To: Design
Subject: Kick-off, valved safety cap for solvent bottles

Laboratories that run liquid chromatographs feed them from GL 45 glass bottles with tubing pushed through a drilled lid. Solvent vapour escapes, and lines drip when a bottle is changed. We want a safety cap that carries four lines, each with its own shut-off valve. Plan for 3,000 a year.

**Fits**
- GL 45 bottle thread to DIN 168, 4 mm pitch; glass rim with a 30 mm bore.
- 1/4-28 UNF flat-bottom tube fittings, tightened to 0.4 N m at most. Supply fittings for three lines of 1/8 inch tubing, each with a dip tube inside the bottle, and one 1/16 inch vent line without a dip tube.

**Use**
- Screwing the cap on must not twist the connected lines. Closing torque is at most 2 N m, by a gloved hand.
- One finger, pushing with no more than 10 N, opens or shuts any line. Open or shut must be visible at a glance, and so must which line is which.
- Valves last 1,000 cycles without adjustment.
- Dip tubes are changed at the bench by hand or with a common spanner.
- A 1 mm seal wire can secure a filled bottle.

**Performance**
- Valves and fittings hold the 5 bar helium supply. The bottle and its seal see 0.8 bar.
- Each line passes 10 mL/min of solvent with no more than 2 mbar lost in the cap.
- Water, methanol, ethanol and acetonitrile, at 5 to 50 °C. No grease and no metal in the liquid path.

**Size**
- Bottles stand close together under a shelf: at most 70 mm across and 75 mm high, without tubing.
- At most 120 g, so that a nearly empty bottle stays steady.

This is a mid-priced accessory. Cost matters, but a leak costs us more. We have moulding presses, CNC lathes and mills, and a prototype printing room, with regular suppliers for sheet metal, wire parts, castings, rubber goods and catalogue hardware.

**Design reasoning**

**What the brief loads**

Three loads matter. The valves and fittings see 5 bar, or 0.5 MPa. The bottle seal sees 0.8 bar, which over a ring 37 mm across lifts the cap with 0.08 × 1,075 = 86 N. A fitting at 0.4 N m pushes with about 0.4 / (0.2 × 0.00635) = 315 N, taking 0.2 as the torque factor. The rest is hand work: 10 N on a valve and 2 N m on the cap.

**Keeping the lines from twisting**

A one-piece cap is the cheapest, but 8 mm of thread at 4 mm pitch would wind four tubes through two turns. I split the cap. An insert carries the lines and stands still on the glass, and a threaded collar turns round it. The collar's shoulder presses on a flange 42 mm across, which passes the 42.6 mm crests of the collar's own thread.

**Valves in the body, not on top**

In-line valves screwed into the ports would let the body be shorter. They add four joints, though, and a 10 N push some 13 mm off a port's axis puts 130 N mm on a joint set by finger to about 150. It could work loose. So each line runs straight down through the insert, from a top port to the port below, and a radial stem crosses it.

The lower fittings must enter the 30 mm bottle bore. With 9 mm heads, a port radius of 10.25 mm puts them inside a 29.5 mm circle. The axes are then 14.5 mm apart, which leaves 3.1 mm between 11.4 mm finger grips on top.

The passage is 1.2 mm wide and 19 mm long. At 10 mL/min of ethanol it loses about 75 Pa. At 0.8 mm the loss would be five times that, 3.8 mbar, and fail. At 1.2 mm a 1/16 inch tube still has a floor to butt on.

**A dry seal from one soft part**

A taper plug with a spring can take up wear and would fit, but it adds about three pieces to each valve. I use a straight stem, 6.14 mm in a 6.0 mm bore, so the body must be soft. A stainless body, at about 32 cm³, would weigh 250 g and put metal in the liquid. PEEK is about seven times as stiff as PTFE and would grip the stem several times harder. PTFE weighs about 70 g, needs no grease and resists all four solvents.

With PTFE at 500 MPa and the stem taken as rigid, the fresh contact pressure is 500 × 0.14 / (6 × 1.46) = 8 MPa. I count on half of that after creep, still eight times the gas pressure. Over 8 mm of land, with friction of 0.08, the torque is 151 mm² × 4 MPa × 0.08 × 3 mm = 145 N mm. The same grip holds the valve wherever it is left.

The rotor is ETFE, stiffer than PTFE and as safe in these solvents. Its tip lands on the bore's floor, which lines up its 1.4 mm flow hole, and a 6.6 mm barb snaps behind a 6.2 mm lip. A drain from each floor to a hole on the axis leads into the bottle. Without it, 5 bar creeping past a stem would push outward on it with 14 N.

**A lever that shows its state**

A 2.5 mm stainless pin lies parallel to the flow hole: upright is open, level is shut. It reaches 17.5 mm from the valve's axis, so 145 N mm takes about 8 N at its tip. The axis is 15 mm above the collar, so a lever pushed too far strikes the collar at 148° from upright. The line would start to reopen at about 155°.

**Reaching the dip tubes**

The lower fittings sit up inside the collar. With the valves as low as the ports allow, the collar could lift only about 3 mm. I raise them to 21.5 mm above the insert's underside. The collar then slides up 10 mm to the rotor heads and bares 10 mm of each lower nut's 11 mm head, which takes an 8 mm spanner. This makes the insert 36 mm tall and the cap 67 mm.

**Sealing the tubes and the bottle**

A ferrule sits on the flat floor of each port that takes a tube. The nut's 8° cone closes the ferrule's nose by 0.2 mm across the diameter, round the tube. There is 0.5 mm of travel left for retightening before the nut lands on the ferrule's base. The 1/16 inch line changes only the bores and cones. Coloured sleeves snap onto the upper nuts, serving as grips and as line markers.

A 32 × 2.5 mm O-ring seals on the glass, squeezed 19% when the insert's face lands on the rim. A lip narrows its groove to 2.3 mm and keeps the ring in.

**Making 3,000 a year**

PTFE cannot be injection moulded, so the insert is turned from rod, then drilled, reamed and tapped on a mill. The rotors are turned, because moulding shrinkage would use up much of a 0.14 mm interference. Both cross holes are drilled in one jig, and the stem is finished last to remove the burrs. The ferrules are turned too, for a clean sealing face.

The collar is moulded in PP on an unscrewing core, with draft outside and six thin ribs for grip. The nuts are moulded in PPS-GF40, with split tooling for the threads. One PP sleeve tool serves all four colours. Levers are headed from wire and knurled where they enter the rotor. Only the O-ring is bought.

**Assembly**

The insert goes up through the collar first, since the rotor heads overhang the collar's opening. Levers are pressed into the rotors, and the rotors into the insert until their barbs snap. They are cycled to settle the PTFE. The O-ring follows. Then come the lower ferrules and nuts with the collar slid up, the upper ones, and the sleeves.

**Check against the brief**

- Size: met, 61 mm of 70 across the collar's foot and 67 mm of 75 high. Level levers stay inside the foot's circle.
- Mass: met, about 104 g of 120.
- Bottle thread, ports and tubing: met, with a 45.3 × 4 mm thread, 6.35 × 0.907 mm ports, and ferrule bores of 3.2 and 1.6 mm. Full thread ends 5.7 mm down, so a customer's own plug needs a ferrule or a plain nose 2.8 mm long.
- Untwisted lines: to be tested. The collar turns freely on the insert, but its friction on the flange tries to drag the insert round as it tightens, so the other hand should steady the insert.
- Line loss: met by calculation, about 1 mbar of 2 with cold ethanol. The rotor has 0.25 mm of room behind its barb as cut. I expect the lip to draw in and leave 0.1 mm, which the larger flow hole covers. Even the full 0.25 mm would block only 0.15 mm of the passage's width.
- Finger force: missed. On a settled stem I estimate about 8 N at the tip, but 13 N halfway along the exposed lever. A fresh stem at 8 MPa takes 290 N mm, or 17 N even at the tip; to be tested. Before release the stem's grip must come down until a valve fresh from assembly turns at no more than 10 N × 11.25 mm = 112 N mm at 5 °C, where the bore is tightest, and still holds 5 bar at 50 °C after 1,000 cycles. The model doesn't have this change yet: it still has the 6.14 mm stem in the 6.0 mm bore.
- 5 bar and 1,000 cycles: to be tested. Nothing takes up wear, and the rotors are not meant to come out.
- 5 to 50 °C: to be tested. PTFE changes size near 19 °C, by about 0.02 mm on this bore. Autoclaving would relax the grip.
- Bottle seal at 0.8 bar: to be tested. Nothing in the cap sets that limit: with the vent shut, an open helium line could put 5 bar on the glass. The buyer has yet to say what prevents it.
- Closing torque: to be tested; I estimate 1.5 N m.
- Visible state and line: met by lever and colour. No click marks the shut position, and at 148° only about 0.4 mm of sealing land is left. The 5 bar test must cover that position; if it leaks, the lever needs an earlier stop.
- Dip tubes: to be tested. The nuts take an 8 mm spanner, but their heads stand only 5.5 mm apart, so its jaws must be slim. The nuts clear the bottle's bore by only 0.25 mm a side, so the cap must go on straight.
- Fittings at 0.4 N m: to be tested. The ferrule presses on the PTFE with 315 N / 12.4 mm² = 25 MPa and beds in, so nuts are best set by finger and retightened. The nut's wall is only 0.4 mm at its mouth. Before release the bedding at 0.4 N m must be shown to stay within the 0.5 mm left for retightening, or the ports need a harder floor.
- Seal wire: met on the cap's side, with four 1.5 mm holes in the foot. The bottle has to offer an anchor for the wire's other end.
- Solvents, no grease and no metal in the liquid: met by the choice of materials: PTFE, ETFE, PPS and EPDM. The steel levers end in the rotor heads, outside the liquid.
- Price: not costed. The machined insert is the piece to watch.

design.py (build123d, millimetres) builds the pieces and their assembly, and ends with product, the parts list, where each made piece names the folder of its shop programs. Its other words: bodies: what moves as one, the first standing still; joins: how the copies of a body hold; joints: a tree, each at 0 in the pose drawn; after: joints that move first; holds_by: the pair that keeps a setting, or hand, or load; lifted: off the floor for this move; stops: copies that meet at the end of a range; order: each copy with the way it comes from, and how far; show: about six seconds of the product at work; comes_out: pulls right out; yearly: how many are made in a year; spec: the ratings, loads, sizes and flows of such a product.

FILE: design.py
"""GL45 solvent safety cap with four 1/4-28 ports, each shut by its own stopcock."""
from math import cos, radians, sin, tan

from build123d import *


# Collar
COLLAR_H = 20
SKIRT_D, SKIRT_DRAFT, SKIRT_ROUND = 53.5, 2.5, 2
FOOT_D, FOOT_H, FOOT_ROUND = 61, 1.8, 0.6
GL45_D, GL45_PITCH, GL45_LENGTH = 45.3, 4, 13.5  # GL45 cap thread to DIN 168
GL45_LEAD_IN = 0.6
CEILING_Z = 17.5
OPENING_D, OPENING_EDGE = 35.4, 0.3  # turns and slides on the insert, captive between its flange and the rotors
RIBS, RIB_W, RIB_R, RIB_H = 6, 2, 30, 19.3
RIB_ROUND, RIB_ROOT, RIB_LEAN, RIB_THINNING = 4, 0.4, 0.9, 0.4
WIRE_HOLES, WIRE_HOLE_D, WIRE_HOLE_R, WIRE_HOLE_ANGLE = 4, 1.5, 28.7, 14
COLLAR_ANGLE = -5.5

# Insert; its underside is its origin
INSERT_D, INSERT_H, INSERT_ROUND = 35, 36, 1
FLANGE_D, FLANGE_H, FLANGE_EDGE, FLANGE_ROOT = 42, 4, 0.4, 0.4  # passes the crests of the GL45 thread, 42.6
RING_BORE, RING_CORD = 32, 2.5  # seals on the GL45 rim
GLAND_D, GLAND_W, GLAND_DEPTH = 32.6, 3.2, 2  # 2% stretch, 19% squeeze, 81% full
GLAND_MOUTH, GLAND_LIP = 2.3, 0.5  # a lip on the outer wall narrows the mouth to less than the cord and keeps the ring in
INSERT_Z = CEILING_Z - FLANGE_H
PORTS, PORT_R = 4, 10.25
PORT_D, PORT_PITCH = 6.35, 0.907  # 1/4-28 UNF flat-bottom port
PORT_DEPTH, TAP_DEPTH, TAP_DRILL, PORT_MOUTH = 8.5, 7.1, 5.5, 6.75  # the tap stops 1.5 pitches over the floor, so the thread is full for 5.7
PASSAGE_D = 1.2  # leaves a floor for a 1/16 inch tube to butt on

# Stopcock; each _R is measured from the axis of the cap, and COCK_H from the insert's underside
COCK_H = 21.5
SEAT_D, SEAT_DRILL, SEAT_R = 6, 5.8, 5.3
FLOOR_R = 4.8  # the stem's tip lands on the seat's flat floor with its hole in line
DRAIN_D = 2  # vents each floor, so that no air, pressure or solvent is shut in behind a stem
SUMP_D, SUMP_H = 3, 23  # the hole on the axis that leads the four drains into the bottle
CATCH_D, CATCH_R, CATCH_W = 7.2, 13.8, 1.6  # groove for the barb
LIP_D, LIP_LEAD_IN = 6.2, 0.5  # keeps the barb in
STEM_D, STEM_LEAD_IN = SEAT_D + 0.14, 1  # seals and holds its setting by its interference
BARB_D, BARB_LAND = 6.6, 0.4  # catches 0.2 a side, as much as the solid lip passes whole; pressed in once, at the factory
BARB_ROOM, RAMP_ROOM = 0.25, 0.1  # the barb draws the lip's edge inward, which takes up most of the room behind it
FLOW_D = PASSAGE_D + 0.2  # the rotor's hole clears the passage over the play that is left
BARB_START_R, BARB_R = CATCH_R + RAMP_ROOM, CATCH_R + CATCH_W - BARB_ROOM
HEAD_D, HEAD_L, HEAD_R, HEAD_EDGE = 10, 10, 18.7, 0.3
LEVER_D, LEVER_L, LEVER_REACH, LEVER_END = 2.5, 20, 17.5, 0.8
LEVER_HOLE, LEVER_KNURL = 2.45, 6  # the lever's inner end is knurled and bites into the head
LEVER_MOUTH = 3.1
LEVER_FLOOR = LEVER_REACH - LEVER_L
LEVER_R = HEAD_R + HEAD_L / 2
SHUT, LEVER_SWING = -90, 148  # from upright, which is open; at the end of its swing the lever meets the collar
LEVER_ANGLES = (0, 0, SHUT, SHUT)

# Flangeless fittings; a nut's tip and a ferrule's sealing face are their origins
TUBE_8, TUBE_16 = 3.2, 1.6  # ferrule bores, snug on tubing of 1/8 and 1/16 inch
HEX_AF, HEX_CORNER, HEX_EDGE, MOUTH_D = 6.35, 3.55, 0.7, 4.1
NUT_L, NUT_THREAD_L = 23.2, 10.1
NUT_DEPTH, NUT_LEAD_IN = 5.7, 0.5  # as deep as the port's full thread allows, with the take-up
TAKE_UP = 0.5  # left for retightening; then the nut's tip lands on the ferrule's base and spares the tube
NUT_BORE, GUIDE_L, TUBE_PLAY = 3.5, 5, 0.15
FERRULE_D, FERRULE_L, FERRULE_NOSE = 5.1, 4.7, 0.45
FERRULE_ANGLE = 3  # slimmer than the nut's cone, which closes the nose and leaves the nut's thin mouth free
FERRULE_BASE = PORT_DEPTH - NUT_DEPTH - TAKE_UP
CONE_ANGLE, CONE_DEPTH = 8, 2.6
CONE_BITE = 0.2  # by so much across the tight nut closes the ferrule's nose on its tube
SLEEVE_D, SLEEVE_L, SLEEVE_AF, SLEEVE_FLUTES = 11.4, 9, 10.2, 12
SLEEVE_TIGHT = 0.09  # at the waist of its hexagon bore
BEAD_R, BEAD_W, BEAD_PLAY = 3.23, 0.6, 0.1  # the sleeve's bead snaps 0.3 into notches in the nut's corners
BEAD_H, BEAD_RAMP = 0.45, 0.8  # square against the hand's push; on its ramp it pulls off, to change a colour
GRIP_EDGE, GRIP_DRAFT = 0.5, 1
FLUTED, FLUTE_R, FLUTE_DEPTH = 120, 0.5, 0.15  # so many degrees of each side are fluted
NUT_ANGLES = (-105, -19, -148, -131)  # where each nut has come tight
# A lower nut ends level with the collar's foot; its fluted head enters the GL45 bore, 30, and takes an 8 mm spanner
LOWER_NUT_L, LOWER_THREAD_L = NUT_DEPTH + INSERT_Z, 8.2
KNOB_D, KNOB_AF, KNOB_FLUTES = 9, 8, 10

DRILL_POINT = tan(radians(31))
PORT_ANGLES = [k * 360 / PORTS for k in range(PORTS)]


def outline(*points):
    """A closed half section of (radius, z) points, to be revolved about Z, or of (x, radius) points, about X."""
    with BuildLine() as line:
        Polyline(*points, close=True)
    return Face(Wire(line.edges()))


def make_collar():
    skirt_top = SKIRT_D / 2 - (COLLAR_H - FOOT_H) * tan(radians(SKIRT_DRAFT))
    bore = GL45_D / 2
    with BuildPart() as rib:
        for z, tip, width in ((FOOT_H / 2, RIB_R, RIB_W), (RIB_H, RIB_R - RIB_LEAN, RIB_W - RIB_THINNING)):
            with BuildSketch(Plane.XY.offset(z)), Locations((bore + 1, 0)):
                Rectangle(tip - bore - 1, width, align=(Align.MIN, Align.CENTER))
        loft(ruled=True)
        fillet(rib.edges().group_by(Axis.Z)[-1].sort_by(Axis.X)[-1], RIB_ROUND)
        fillet([e for e in rib.edges() if abs(e.center().Y) > 0.5 and e.center().Z > FOOT_H and e.center().X > bore + 1.1], FOOT_ROUND)
    with BuildPart() as collar:
        with BuildSketch(Plane.XZ) as section:
            add(outline((bore + GL45_LEAD_IN, 0), (FOOT_D / 2, 0), (FOOT_D / 2, FOOT_H), (SKIRT_D / 2, FOOT_H),
                        (skirt_top, COLLAR_H), (OPENING_D / 2, COLLAR_H), (OPENING_D / 2, CEILING_Z), (bore - 0.1, CEILING_Z),
                        (bore, GL45_LENGTH), (bore, GL45_LEAD_IN)))
            fillet(section.vertices().group_by(Axis.Y)[-1].sort_by(Axis.X)[-1], SKIRT_ROUND)
            fillet(section.vertices().filter_by_position(Axis.Y, FOOT_H - 0.1, FOOT_H + 0.1), FOOT_ROUND)
            ceiling = section.vertices().filter_by_position(Axis.Y, CEILING_Z - 0.1, CEILING_Z + 0.1).sort_by(Axis.X)
            fillet(ceiling[1], 1)
            chamfer(section.vertices().group_by(Axis.X)[0].sort_by(Axis.Y)[0], OPENING_EDGE)
        revolve(axis=Axis.Z)
        with PolarLocations(0, RIBS):
            add(rib.part)
        fillet(collar.edges(Select.NEW), RIB_ROOT)
        with BuildSketch(), PolarLocations(WIRE_HOLE_R, WIRE_HOLES, WIRE_HOLE_ANGLE):
            Circle(WIRE_HOLE_D / 2)
        extrude(amount=FOOT_H, mode=Mode.SUBTRACT)
    return collar.part


def make_insert():
    r, flange, gland = INSERT_D / 2, FLANGE_D / 2, GLAND_D / 2
    with BuildPart() as port:
        with BuildSketch(Plane.XZ):
            add(outline((0, 0), (PORT_MOUTH / 2, 0), (PORT_D / 2, (PORT_MOUTH - PORT_D) / 2), (PORT_D / 2, TAP_DEPTH),
                        (TAP_DRILL / 2, TAP_DEPTH), (TAP_DRILL / 2, PORT_DEPTH), (0, PORT_DEPTH)))
        revolve(axis=Axis.Z)
    with BuildPart() as seat:
        with BuildSketch(Plane.XY):
            add(outline((0, 0), (0, DRAIN_D / 2), (FLOOR_R, DRAIN_D / 2), (FLOOR_R, SEAT_DRILL / 2), (SEAT_R, SEAT_DRILL / 2),
                        (SEAT_R, SEAT_D / 2), (CATCH_R, SEAT_D / 2), (CATCH_R, CATCH_D / 2), (CATCH_R + CATCH_W, CATCH_D / 2),
                        (CATCH_R + CATCH_W, LIP_D / 2), (r - LIP_LEAD_IN, LIP_D / 2), (r + LIP_LEAD_IN, LIP_D / 2 + 2 * LIP_LEAD_IN),
                        (r + LIP_LEAD_IN, 0)))
        revolve(axis=Axis.X)
    with BuildPart() as insert:
        with BuildSketch(Plane.XZ) as section:
            add(outline((0, 0), (flange, 0), (flange, FLANGE_H), (r, FLANGE_H), (r, INSERT_H), (0, INSERT_H)))
            chamfer(section.vertices().group_by(Axis.X)[-1], FLANGE_EDGE)
            fillet(section.vertices().sort_by_distance((r, FLANGE_H))[0], FLANGE_ROOT)
            fillet(section.vertices().sort_by_distance((r, INSERT_H))[0], INSERT_ROUND)
            add(outline((gland, 0), (gland + GLAND_MOUTH, 0), (gland + GLAND_MOUTH, GLAND_LIP), (gland + GLAND_W, GLAND_LIP),
                        (gland + GLAND_W, GLAND_DEPTH), (gland, GLAND_DEPTH)), mode=Mode.SUBTRACT)
            add(outline((0, 0), (SUMP_D / 2, 0), (SUMP_D / 2, SUMP_H), (0, SUMP_H + SUMP_D / 2 * DRILL_POINT)), mode=Mode.SUBTRACT)
        revolve(axis=Axis.Z)
        with Locations(Plane.XY, -Plane.XY.offset(INSERT_H)), PolarLocations(PORT_R, PORTS):
            add(port.part, mode=Mode.SUBTRACT)
        with PolarLocations(PORT_R, PORTS):
            Hole(PASSAGE_D / 2)
        with Locations((0, 0, COCK_H)), PolarLocations(0, PORTS):
            add(seat.part, mode=Mode.SUBTRACT)
    return insert.part


def make_rotor():
    """Z runs outward from the axis of the cap; flow hole and lever lie along X."""
    stem, barb, head, hole, mouth = STEM_D / 2, BARB_D / 2, HEAD_D / 2, LEVER_HOLE / 2, LEVER_MOUTH / 2
    with BuildPart() as rotor:
        with BuildSketch(Plane.XZ) as section:
            add(outline((0, FLOOR_R), (stem - STEM_LEAD_IN / 2, FLOOR_R), (stem, FLOOR_R + STEM_LEAD_IN),
                        (stem, BARB_START_R), (barb, BARB_R - BARB_LAND), (barb, BARB_R), (stem, BARB_R),
                        (stem, HEAD_R), (head, HEAD_R), (head, HEAD_R + HEAD_L), (0, HEAD_R + HEAD_L)))
            chamfer(section.vertices().group_by(Axis.X)[-1], HEAD_EDGE)
        revolve(axis=Axis.Z)
        with Locations(Location((0, 0, PORT_R), (0, 90, 0))):
            Hole(FLOW_D / 2)
        with BuildSketch(Plane.XY.offset(LEVER_R)):
            add(outline((LEVER_FLOOR - hole * DRILL_POINT, 0), (LEVER_FLOOR, hole), (head - mouth + hole, hole), (head + 1, mouth + 1), (head + 1, 0)))
        revolve(axis=Axis((0, 0, LEVER_R), (1, 0, 0)), mode=Mode.SUBTRACT)
    return rotor.part


def make_lever():
    with BuildPart() as lever:
        Cylinder(LEVER_D / 2, LEVER_L, align=(Align.CENTER, Align.CENTER, Align.MIN))
        fillet(lever.edges().filter_by(GeomType.CIRCLE), LEVER_END)
    return lever.part


def cone_r(tube, z, angle=FERRULE_ANGLE):
    """Radius, at z above the port floor, of a cone through the ferrule's nose."""
    return tube / 2 + FERRULE_NOSE + (FERRULE_L - z) * tan(radians(angle))


def make_ferrule(tube=TUBE_8):
    with BuildPart() as ferrule:
        Cylinder(FERRULE_D / 2, FERRULE_BASE, align=(Align.CENTER, Align.CENTER, Align.MIN))
        with Locations((0, 0, FERRULE_BASE)):
            Cone(cone_r(tube, FERRULE_BASE), cone_r(tube, FERRULE_L), FERRULE_L - FERRULE_BASE, align=(Align.CENTER, Align.CENTER, Align.MIN))
        Hole(tube / 2)
    return ferrule.part


def make_small_ferrule():
    return make_ferrule(TUBE_16)


def bead(z, play=0):
    """Section of the sleeve's bead at height z; with play, of the notch that takes it."""
    r, half = BEAD_R - play, BEAD_W / 2 + play
    return outline((r, z - half), (r + BEAD_H, z - half), (r + BEAD_H, z + half + BEAD_RAMP), (r, z + half))


def grip(d, length, across_flats, flutes):
    """A finger grip with two flats, and so many flutes on each side between them."""
    r, lean = d / 2, length * tan(radians(GRIP_DRAFT))
    with BuildPart() as body:
        Cone(r, r - lean, length, align=(Align.CENTER, Align.CENTER, Align.MIN))
        chamfer(body.edges().sort_by(Axis.Z)[-1], GRIP_EDGE)
        with BuildSketch(Plane.XZ):
            Polygon((across_flats / 2, 0), (r + 1, 0), (r + 1, length), (across_flats / 2 - lean, length), align=None)
            mirror(about=Plane.YZ)
        extrude(amount=r, both=True, mode=Mode.SUBTRACT)
        with BuildPart(mode=Mode.PRIVATE) as flute:
            for z, bottom in ((0, r - FLUTE_DEPTH), (length, r - FLUTE_DEPTH - lean)):
                with BuildSketch(Plane.XY.offset(z)), Locations((bottom + FLUTE_R, 0)):
                    Circle(FLUTE_R)
            loft()
        pitch = FLUTED / flutes
        for side in (90, 270):
            with PolarLocations(0, flutes, side - (FLUTED - pitch) / 2, FLUTED):
                add(flute.part, mode=Mode.SUBTRACT)
    return body.part


def nut_bore(tube, length):
    """Half section of a nut's bore: the cone that closes the ferrule, the tube's guide, and a taper to the mouth."""
    guide = (tube + TUBE_PLAY) / 2
    mouth, root = (cone_r(tube, PORT_DEPTH - NUT_DEPTH + z, CONE_ANGLE) - CONE_BITE / 2 for z in (0, CONE_DEPTH))
    return outline((0, 0), (mouth, 0), (root, CONE_DEPTH), (guide, CONE_DEPTH + 0.2), (guide, GUIDE_L),
                   (NUT_BORE / 2, GUIDE_L + 1), (MOUTH_D / 2, length), (0, length))


def make_nut(tube=TUBE_8):
    r = PORT_D / 2
    with BuildPart() as nut:
        with BuildSketch(Plane.XZ):
            add(outline((0, 0), (r - NUT_LEAD_IN, 0), (r, NUT_LEAD_IN), (r, NUT_THREAD_L), (HEX_CORNER, NUT_THREAD_L + 0.3),
                        (HEX_CORNER, NUT_L - HEX_EDGE), (r - HEX_EDGE / 2, NUT_L), (0, NUT_L)))
            add(nut_bore(tube, NUT_L), mode=Mode.SUBTRACT)
            add(bead(NUT_THREAD_L + SLEEVE_L / 2, BEAD_PLAY), mode=Mode.SUBTRACT)
        revolve(axis=Axis.Z)
        with BuildSketch(Plane.XY.offset(NUT_THREAD_L)):
            Circle(HEX_AF)
            RegularPolygon(HEX_AF / 2, 6, major_radius=False, rotation=30, mode=Mode.SUBTRACT)
        extrude(amount=NUT_L, mode=Mode.SUBTRACT)
    return nut.part


def make_small_nut():
    return make_nut(TUBE_16)


def make_lower_nut():
    knob = grip(KNOB_D, LOWER_NUT_L - LOWER_THREAD_L, KNOB_AF, KNOB_FLUTES)
    with BuildPart() as nut:
        Cylinder(PORT_D / 2, LOWER_THREAD_L, align=(Align.CENTER, Align.CENTER, Align.MIN))
        chamfer(nut.edges().sort_by(Axis.Z)[0], NUT_LEAD_IN)
        with Locations((0, 0, LOWER_THREAD_L)):
            add(knob)
        with BuildSketch(Plane.XZ):
            add(nut_bore(TUBE_8, LOWER_NUT_L))
        revolve(axis=Axis.Z, mode=Mode.SUBTRACT)
    return nut.part


def make_sleeve():
    outside = grip(SLEEVE_D, SLEEVE_L, SLEEVE_AF, SLEEVE_FLUTES)
    with BuildPart() as sleeve:
        add(outside)
        for z, play in ((0, 0), (SLEEVE_L / 2, -SLEEVE_TIGHT / 2), (SLEEVE_L, 0)):
            with BuildSketch(Plane.XY.offset(z)):
                RegularPolygon(HEX_AF / 2 + play, 6, major_radius=False, rotation=30)
                Circle(HEX_CORNER + play, mode=Mode.INTERSECT)
        loft(ruled=True, mode=Mode.SUBTRACT)
        with BuildSketch(Plane.XZ):
            add(bead(SLEEVE_L / 2))
        revolve(axis=Axis.Z)
    return sleeve.part


def make_o_ring():
    with BuildPart() as ring:
        Torus((RING_BORE + RING_CORD) / 2, RING_CORD / 2)
    return ring.part


def at(radius, angle, z):
    return [radius * cos(radians(angle)), radius * sin(radians(angle)), z]


TOP_Z, COCK_Z = INSERT_Z + INSERT_H, INSERT_Z + COCK_H
DIP_ANGLES = [a for a in PORT_ANGLES if a != 90]  # the rear port is the vent and has no dip tube

if __name__ == "__main__":
    rotor, lever, nut, sleeve = make_rotor(), make_lever(), make_nut(), make_sleeve()
    ferrule, lower_nut = make_ferrule(), make_lower_nut()
    cocks = [Rot(0, 0, a) * Pos(0, 0, COCK_Z) * Rot(turn + 180, 0, 0) * Rot(0, 90, 0) for a, turn in zip(PORT_ANGLES, LEVER_ANGLES)]
    nuts = [Pos(*at(PORT_R, a, TOP_Z - NUT_DEPTH)) * Rot(0, 0, turn) for a, turn in zip(PORT_ANGLES, NUT_ANGLES)]
    floors = [Pos(*at(PORT_R, a, TOP_Z - PORT_DEPTH)) for a in PORT_ANGLES]
    below = [Pos(*at(PORT_R, a, INSERT_Z)) * Rot(180, 0, 0) for a in DIP_ANGLES]
    grip = Pos(0, 0, NUT_THREAD_L)
    assembly = Compound(children=[
        Pos(0, 0, INSERT_Z) * make_insert(),  # Insert-1
        Rot(0, 0, COLLAR_ANGLE) * make_collar(),  # Collar-1
        Pos(0, 0, INSERT_Z + GLAND_DEPTH - RING_CORD / 2) * make_o_ring(),  # O-ring-1
        *[place * rotor for place in cocks],  # Rotor
        *[place * Pos(LEVER_FLOOR, 0, LEVER_R) * Rot(0, 90, 0) * lever for place in cocks],  # Lever
        *[nuts[k] * nut for k in (0, 2, 3)],  # Nut
        nuts[1] * make_small_nut(),  # Small nut-1
        nuts[0] * grip * sleeve,  # Blue sleeve-1
        nuts[1] * grip * sleeve,  # Red sleeve-1
        nuts[2] * grip * sleeve,  # Yellow sleeve-1
        nuts[3] * grip * sleeve,  # Green sleeve-1
        *[floors[k] * ferrule for k in (0, 2, 3)],  # Ferrule
        floors[1] * make_small_ferrule(),  # Small ferrule-1
        *[place * Pos(0, 0, -PORT_DEPTH) * ferrule for place in below],  # Ferrule
        *[place * Pos(0, 0, -NUT_DEPTH) * lower_nut for place in below],  # Lower nut
    ])

SIDES = ("right", "rear", "left", "front")
UPPER = [("Nut-1", "Blue sleeve-1", "Ferrule-1"), ("Small nut-1", "Red sleeve-1", "Small ferrule-1"),
         ("Nut-2", "Yellow sleeve-1", "Ferrule-2"), ("Nut-3", "Green sleeve-1", "Ferrule-3")]
LOWER = [(f"Lower nut-{k}", f"Ferrule-{k + 3}") for k in (1, 2, 3)]
COCKS = [(f"Rotor-{k + 1}", f"Lever-{k + 1}") for k in range(PORTS)]
NUT_TURN = round(360 * NUT_DEPTH / PORT_PITCH)
CONE_TURN = round(360 * CONE_BITE / 2 / tan(radians(CONE_ANGLE)) / PORT_PITCH)  # from the cones' first touch to tight
COLLAR_LIFT = COCK_Z - HEAD_D / 2 - COLLAR_H
SLEEVE_Z = TOP_Z - NUT_DEPTH + NUT_THREAD_L + SLEEVE_L / 2
GL45_THREAD = {"male": False, "d": GL45_D, "pitch": GL45_PITCH, "from": [0, 0, 0], "to": [0, 0, GL45_LENGTH]}


def nut_thread(length):
    return {"male": True, "d": PORT_D, "pitch": PORT_PITCH, "from": [0, 0, 0], "to": [0, 0, length]}


product = {
    "name": "GL45 four-port solvent safety cap with stopcocks",
    "yearly": 3000,
    "pieces": {
        "Insert": {"folder": "insert", "material": "PTFE", "finish": "#f2f2f0 plastic",
                   "threads": [{"male": False, "d": PORT_D, "pitch": PORT_PITCH, "from": at(PORT_R, a, z), "to": at(PORT_R, a, z + depth)}
                               for a in PORT_ANGLES for z, depth in ((INSERT_H, -TAP_DEPTH), (0, TAP_DEPTH))]},
        "Collar": {"folder": "collar", "material": "PP", "finish": "#f1efee plastic", "threads": [GL45_THREAD]},
        "Rotor": {"folder": "rotor", "material": "ETFE", "finish": "translucent #ddd5cc plastic"},
        "Nut": {"folder": "nut", "material": "PPS-GF40", "finish": "black plastic", "threads": [nut_thread(NUT_THREAD_L)]},
        "Small nut": {"folder": "small_nut", "material": "PPS-GF40", "finish": "black plastic", "threads": [nut_thread(NUT_THREAD_L)]},
        "Lower nut": {"folder": "lower_nut", "material": "PPS-GF40", "finish": "black plastic", "threads": [nut_thread(LOWER_THREAD_L)]},
        "Ferrule": {"folder": "ferrule", "material": "ETFE", "finish": "#e8e4da plastic"},
        "Small ferrule": {"folder": "small_ferrule", "material": "ETFE", "finish": "#e8e4da plastic"},
        **{f"{name} sleeve": {"folder": "sleeve", "material": "PP", "finish": f"{colour} plastic"}
           for name, colour in (("Blue", "#2f3190"), ("Red", "#c8201c"), ("Yellow", "#e8bc08"), ("Green", "#62c238"))},
        "Lever": {"folder": "lever", "material": "stainless steel 316", "finish": "stainless steel"},
        "O-ring": {"bought": f"ORING {RING_BORE}x{RING_CORD}", "material": "rubber EPDM", "finish": "black rubber"},
    },
    "bodies": {
        "insert": ["Insert-1"],
        "collar": ["Collar-1"],
        **{f"{side} cock": list(cock) for side, cock in zip(SIDES, COCKS)},
        **{f"{side} nut": [nut, sleeve] for side, (nut, sleeve, _) in zip(SIDES, UPPER)},
        **{f"lower nut {k}": [nut] for k, (nut, _) in enumerate(LOWER, 1)},
    },
    "joins": [
        *[[lever, rotor, "press"] for rotor, lever in COCKS],
        *[[sleeve, nut, "snap"] for nut, sleeve, _ in UPPER],
        ["O-ring-1", "Insert-1", "press"],  # stretched onto the gland's inner wall, behind the lip; the bottle's rim squeezes it
        # These snaps hold along the axis only; the rotors still turn
        *[[rotor, "Insert-1", "snap"] for rotor, _ in COCKS],
    ],
    "joints": [
        # Off the bottle the collar turns freely, and slides up to the rotors to bare the heads of the lower nuts;
        # on it, it is a screw that thread friction holds against the O-ring
        {"name": "collar", "type": "turn-slide", "on": "insert", "moves": "collar", "at": [0, 0, CEILING_Z], "axis": [0, 0, 1],
         "range": [0, COLLAR_LIFT], "holds_by": "hand"},
        *[{"name": f"{side} cock", "type": "hinge", "on": "insert", "moves": f"{side} cock", "at": at(PORT_R, a, COCK_Z), "axis": at(1, a, 0),
           "range": [-LEVER_SWING - turn, LEVER_SWING - turn], "holds_by": [rotor, "Insert-1"]}
          for side, a, turn, (rotor, _) in zip(SIDES, PORT_ANGLES, LEVER_ANGLES, COCKS)],
        # Thread friction holds each nut, under the load of its ferrule
        *[{"name": f"{side} nut", "type": "screw", "on": "insert", "moves": f"{side} nut", "at": at(PORT_R, a, TOP_Z), "axis": [0, 0, 1],
           "pitch": PORT_PITCH, "range": [0, NUT_TURN], "comes_out": True, "holds_by": [nut, ferrule]}
          for side, a, (nut, _, ferrule) in zip(SIDES, PORT_ANGLES, UPPER)],
        *[{"name": f"lower nut {k}", "type": "screw", "on": "insert", "moves": f"lower nut {k}", "at": at(PORT_R, a, INSERT_Z), "axis": [0, 0, -1],
           "pitch": PORT_PITCH, "range": [0, NUT_TURN], "after": {"collar.slide": COLLAR_LIFT}, "comes_out": True, "lifted": True, "holds_by": [nut, ferrule]}
          for k, (a, (nut, ferrule)) in enumerate(zip(DIP_ANGLES, LOWER), 1)],
    ],
    "stops": [
        {"joint": "collar.slide", "at": 0, "between": ["Collar-1", "Insert-1"]},
        {"joint": "collar.slide", "at": COLLAR_LIFT, "between": ["Collar-1", "Rotor-1"]},
        *[{"joint": f"{side} cock", "at": end - turn, "between": [lever, "Collar-1"]}
          for side, turn, (_, lever) in zip(SIDES, LEVER_ANGLES, COCKS) for end in (-LEVER_SWING, LEVER_SWING)],
        *[{"joint": f"{side} nut", "at": 0, "between": [nut, ferrule]} for side, (nut, _, ferrule) in zip(SIDES, UPPER)],
        *[{"joint": f"lower nut {k}", "at": 0, "between": list(pair)} for k, pair in enumerate(LOWER, 1)],
    ],
    "order": [
        {"put": ["Insert-1"]},
        {"put": ["Collar-1"], "from": [0, 0, 1], "travel": 52},
        *[step for a, (rotor, lever) in zip(PORT_ANGLES, COCKS) for step in (
            {"group": rotor.lower(), "steps": [{"put": [rotor]}, {"put": [lever], "from": [0, 0, 1] if a < 180 else at(1, a + 90, 0), "travel": 10}]},
            {"put": [f"@{rotor.lower()}"], "from": at(1, a, 0), "travel": 16})],
        {"put": ["O-ring-1"], "from": [0, 0, -1], "travel": 20},
        {"put": [ferrule for _, ferrule in LOWER], "from": [0, 0, -1], "travel": 25},
        {"put": [nut for nut, _ in LOWER], "from": [0, 0, -1], "travel": 25},
        {"put": [ferrule for _, _, ferrule in UPPER], "from": [0, 0, 1], "travel": 12},
        {"put": [nut for nut, _, _ in UPPER], "from": [0, 0, 1], "travel": 10},
        {"put": [sleeve for _, sleeve, _ in UPPER], "from": [0, 0, 1], "travel": 16},
    ],
    "show": [
        {"move": {"front nut": 720}, "seconds": 0.8},
        {"move": {"front nut": 0}, "seconds": 0.8},
        {"move": {"collar.turn": -360}, "seconds": 1.6},
        {"move": {"front cock": -SHUT, "left cock": -SHUT}, "seconds": 1},
        {"move": {"right cock": SHUT, "rear cock": SHUT}, "seconds": 1},
        {"move": {f"{side} cock": 0 for side in SIDES}, "seconds": 1},
    ],
    "spec": {
        "size": [FOOT_D, FOOT_D, TOP_Z - NUT_DEPTH + NUT_L],
        "grams": 104,
        "mates": [["Collar-1", "GL45 cap"], ["Insert-1", "1/4-28 port"], ["Nut-1", "1/4-28 fitting"]],
        "wetted": ["Insert-1", "Rotor-1", "Ferrule-1", "Small ferrule-1", "Lower nut-1", "O-ring-1"],
        "meets": ["water", "ethanol", "methanol", "acetonitrile"],
        "range_c": [5, 50],
        "bar": 5,  # of gas at 25 C, for stopcocks and fittings; the bottle and its seal see 0.8 at most
        "flows": [{"of": "water", "bar": 5, "in": at(PORT_R, a, INSERT_Z + PORT_DEPTH - 1), "out": at(PORT_R, a, TOP_Z - PORT_DEPTH + 1),
                   "open": {f"{side} cock": -turn}, "shut": {f"{side} cock": SHUT - turn}, "bore": 1.2}
                  for side, a, turn in zip(SIDES, PORT_ANGLES, LEVER_ANGLES)],
        # 0.4 N m is the most for such fittings, and beds the ferrule into the PTFE floor; 0.15 by finger is enough to seal
        "loads": [{"joint": "front cock", "newtons": 10}, {"joint": "front nut", "newton_metres": 0.4}],
        "acts": [
            {"act": "slide collar back", "joint": "collar.slide", "from": 0, "to": COLLAR_LIFT, "grip": "Collar-1", "at": at(SKIRT_D / 2, 270, COLLAR_H / 2),
             "hold": "Insert-1", "by": ["weight"], "curve": [[0, 0.15], [COLLAR_LIFT, 0.15]], "source": "worked"},
            {"act": "fitting nut", "joint": "lower nut 1", "from": NUT_TURN, "to": 0, "grip": "Lower nut-1", "at": [PORT_R, KNOB_D / 2, COLLAR_LIFT / 2], "hold": "Insert-1",
             "by": [["Lower nut-1", "Ferrule-4"], ["Lower nut-1", "Insert-1"]],
             "curve": [[NUT_TURN, 10], [CONE_TURN, 20], [CONE_TURN / 2, 150], [0, 350]], "source": "worked; another make of flangeless fitting takes 340 to 450 N mm"},
            {"act": "fitting nut", "joint": "front nut", "from": NUT_TURN, "to": 0, "grip": "Green sleeve-1", "at": [SLEEVE_D / 2, -PORT_R, SLEEVE_Z], "hold": "Insert-1",
             "by": [["Nut-3", "Ferrule-3"], ["Nut-3", "Insert-1"]],
             "curve": [[NUT_TURN, 10], [CONE_TURN, 20], [CONE_TURN / 2, 170], [0, 400]], "source": "worked; another make of flangeless fitting takes 340 to 450 N mm"},
            # The other hand holds the bottle too
            {"act": "screw cap", "mate": "GL45 bottle", "from": 0, "to": 720, "grip": "Collar-1", "at": at(SKIRT_D / 2, 270, COLLAR_H / 2), "hold": "Insert-1",
             "by": ["O-ring-1", ["Collar-1", "Insert-1"], "thread friction on the bottle"],
             "curve": [[0, 30], [675, 50], [700, 600], [720, 1500]], "source": "worked"},
            # A finger pushes the lever; both acts are given as the torque on the head that it turns
            {"act": "open stopcock", "joint": "front cock", "from": 0, "to": -SHUT, "grip": "Rotor-4", "at": at(LEVER_R, 270, COCK_Z + HEAD_D / 2), "hold": "Insert-1",
             "by": [["Rotor-4", "Insert-1"]], "curve": [[0, 150], [5, 130], [-SHUT, 130]], "source": "worked; 7.5 to 8.5 N if pushed at the lever's tip"},
            {"act": "shut stopcock", "joint": "right cock", "from": 0, "to": SHUT, "grip": "Rotor-1", "at": [LEVER_R, -HEAD_D / 2, COCK_Z], "hold": "Insert-1",
             "by": [["Rotor-1", "Insert-1"]], "curve": [[0, 150], [-5, 130], [SHUT, 130]], "source": "worked; 7.5 to 8.5 N if pushed at the lever's tip"},
            {"act": "screw cap off", "mate": "GL45 bottle", "from": 720, "to": 0, "grip": "Collar-1", "at": at(SKIRT_D / 2, 270, COLLAR_H / 2), "hold": "Insert-1",
             "by": ["O-ring-1", ["Collar-1", "Insert-1"], "thread friction on the bottle"],
             "curve": [[720, 900], [700, 400], [675, 50], [0, 30]], "source": "worked"},
            {"act": "lift", "mate": "GL45 bottle", "from": 0, "to": 200, "grip": "Collar-1", "at": at(SKIRT_D / 2, 270, COLLAR_H / 2),
             "by": ["weight"], "curve": [[0, 0.15], [2, 0.15], [3, 1], [200, 1]], "source": "worked"},
            {"act": "fitting nut off", "joint": "front nut", "from": 0, "to": NUT_TURN, "grip": "Green sleeve-1", "at": [SLEEVE_D / 2, -PORT_R, SLEEVE_Z], "hold": "Insert-1",
             "by": [["Nut-3", "Ferrule-3"], ["Nut-3", "Insert-1"]],
             "curve": [[0, 250], [CONE_TURN / 2, 100], [CONE_TURN, 20], [NUT_TURN, 10]], "source": "worked"},
        ],
    },
}
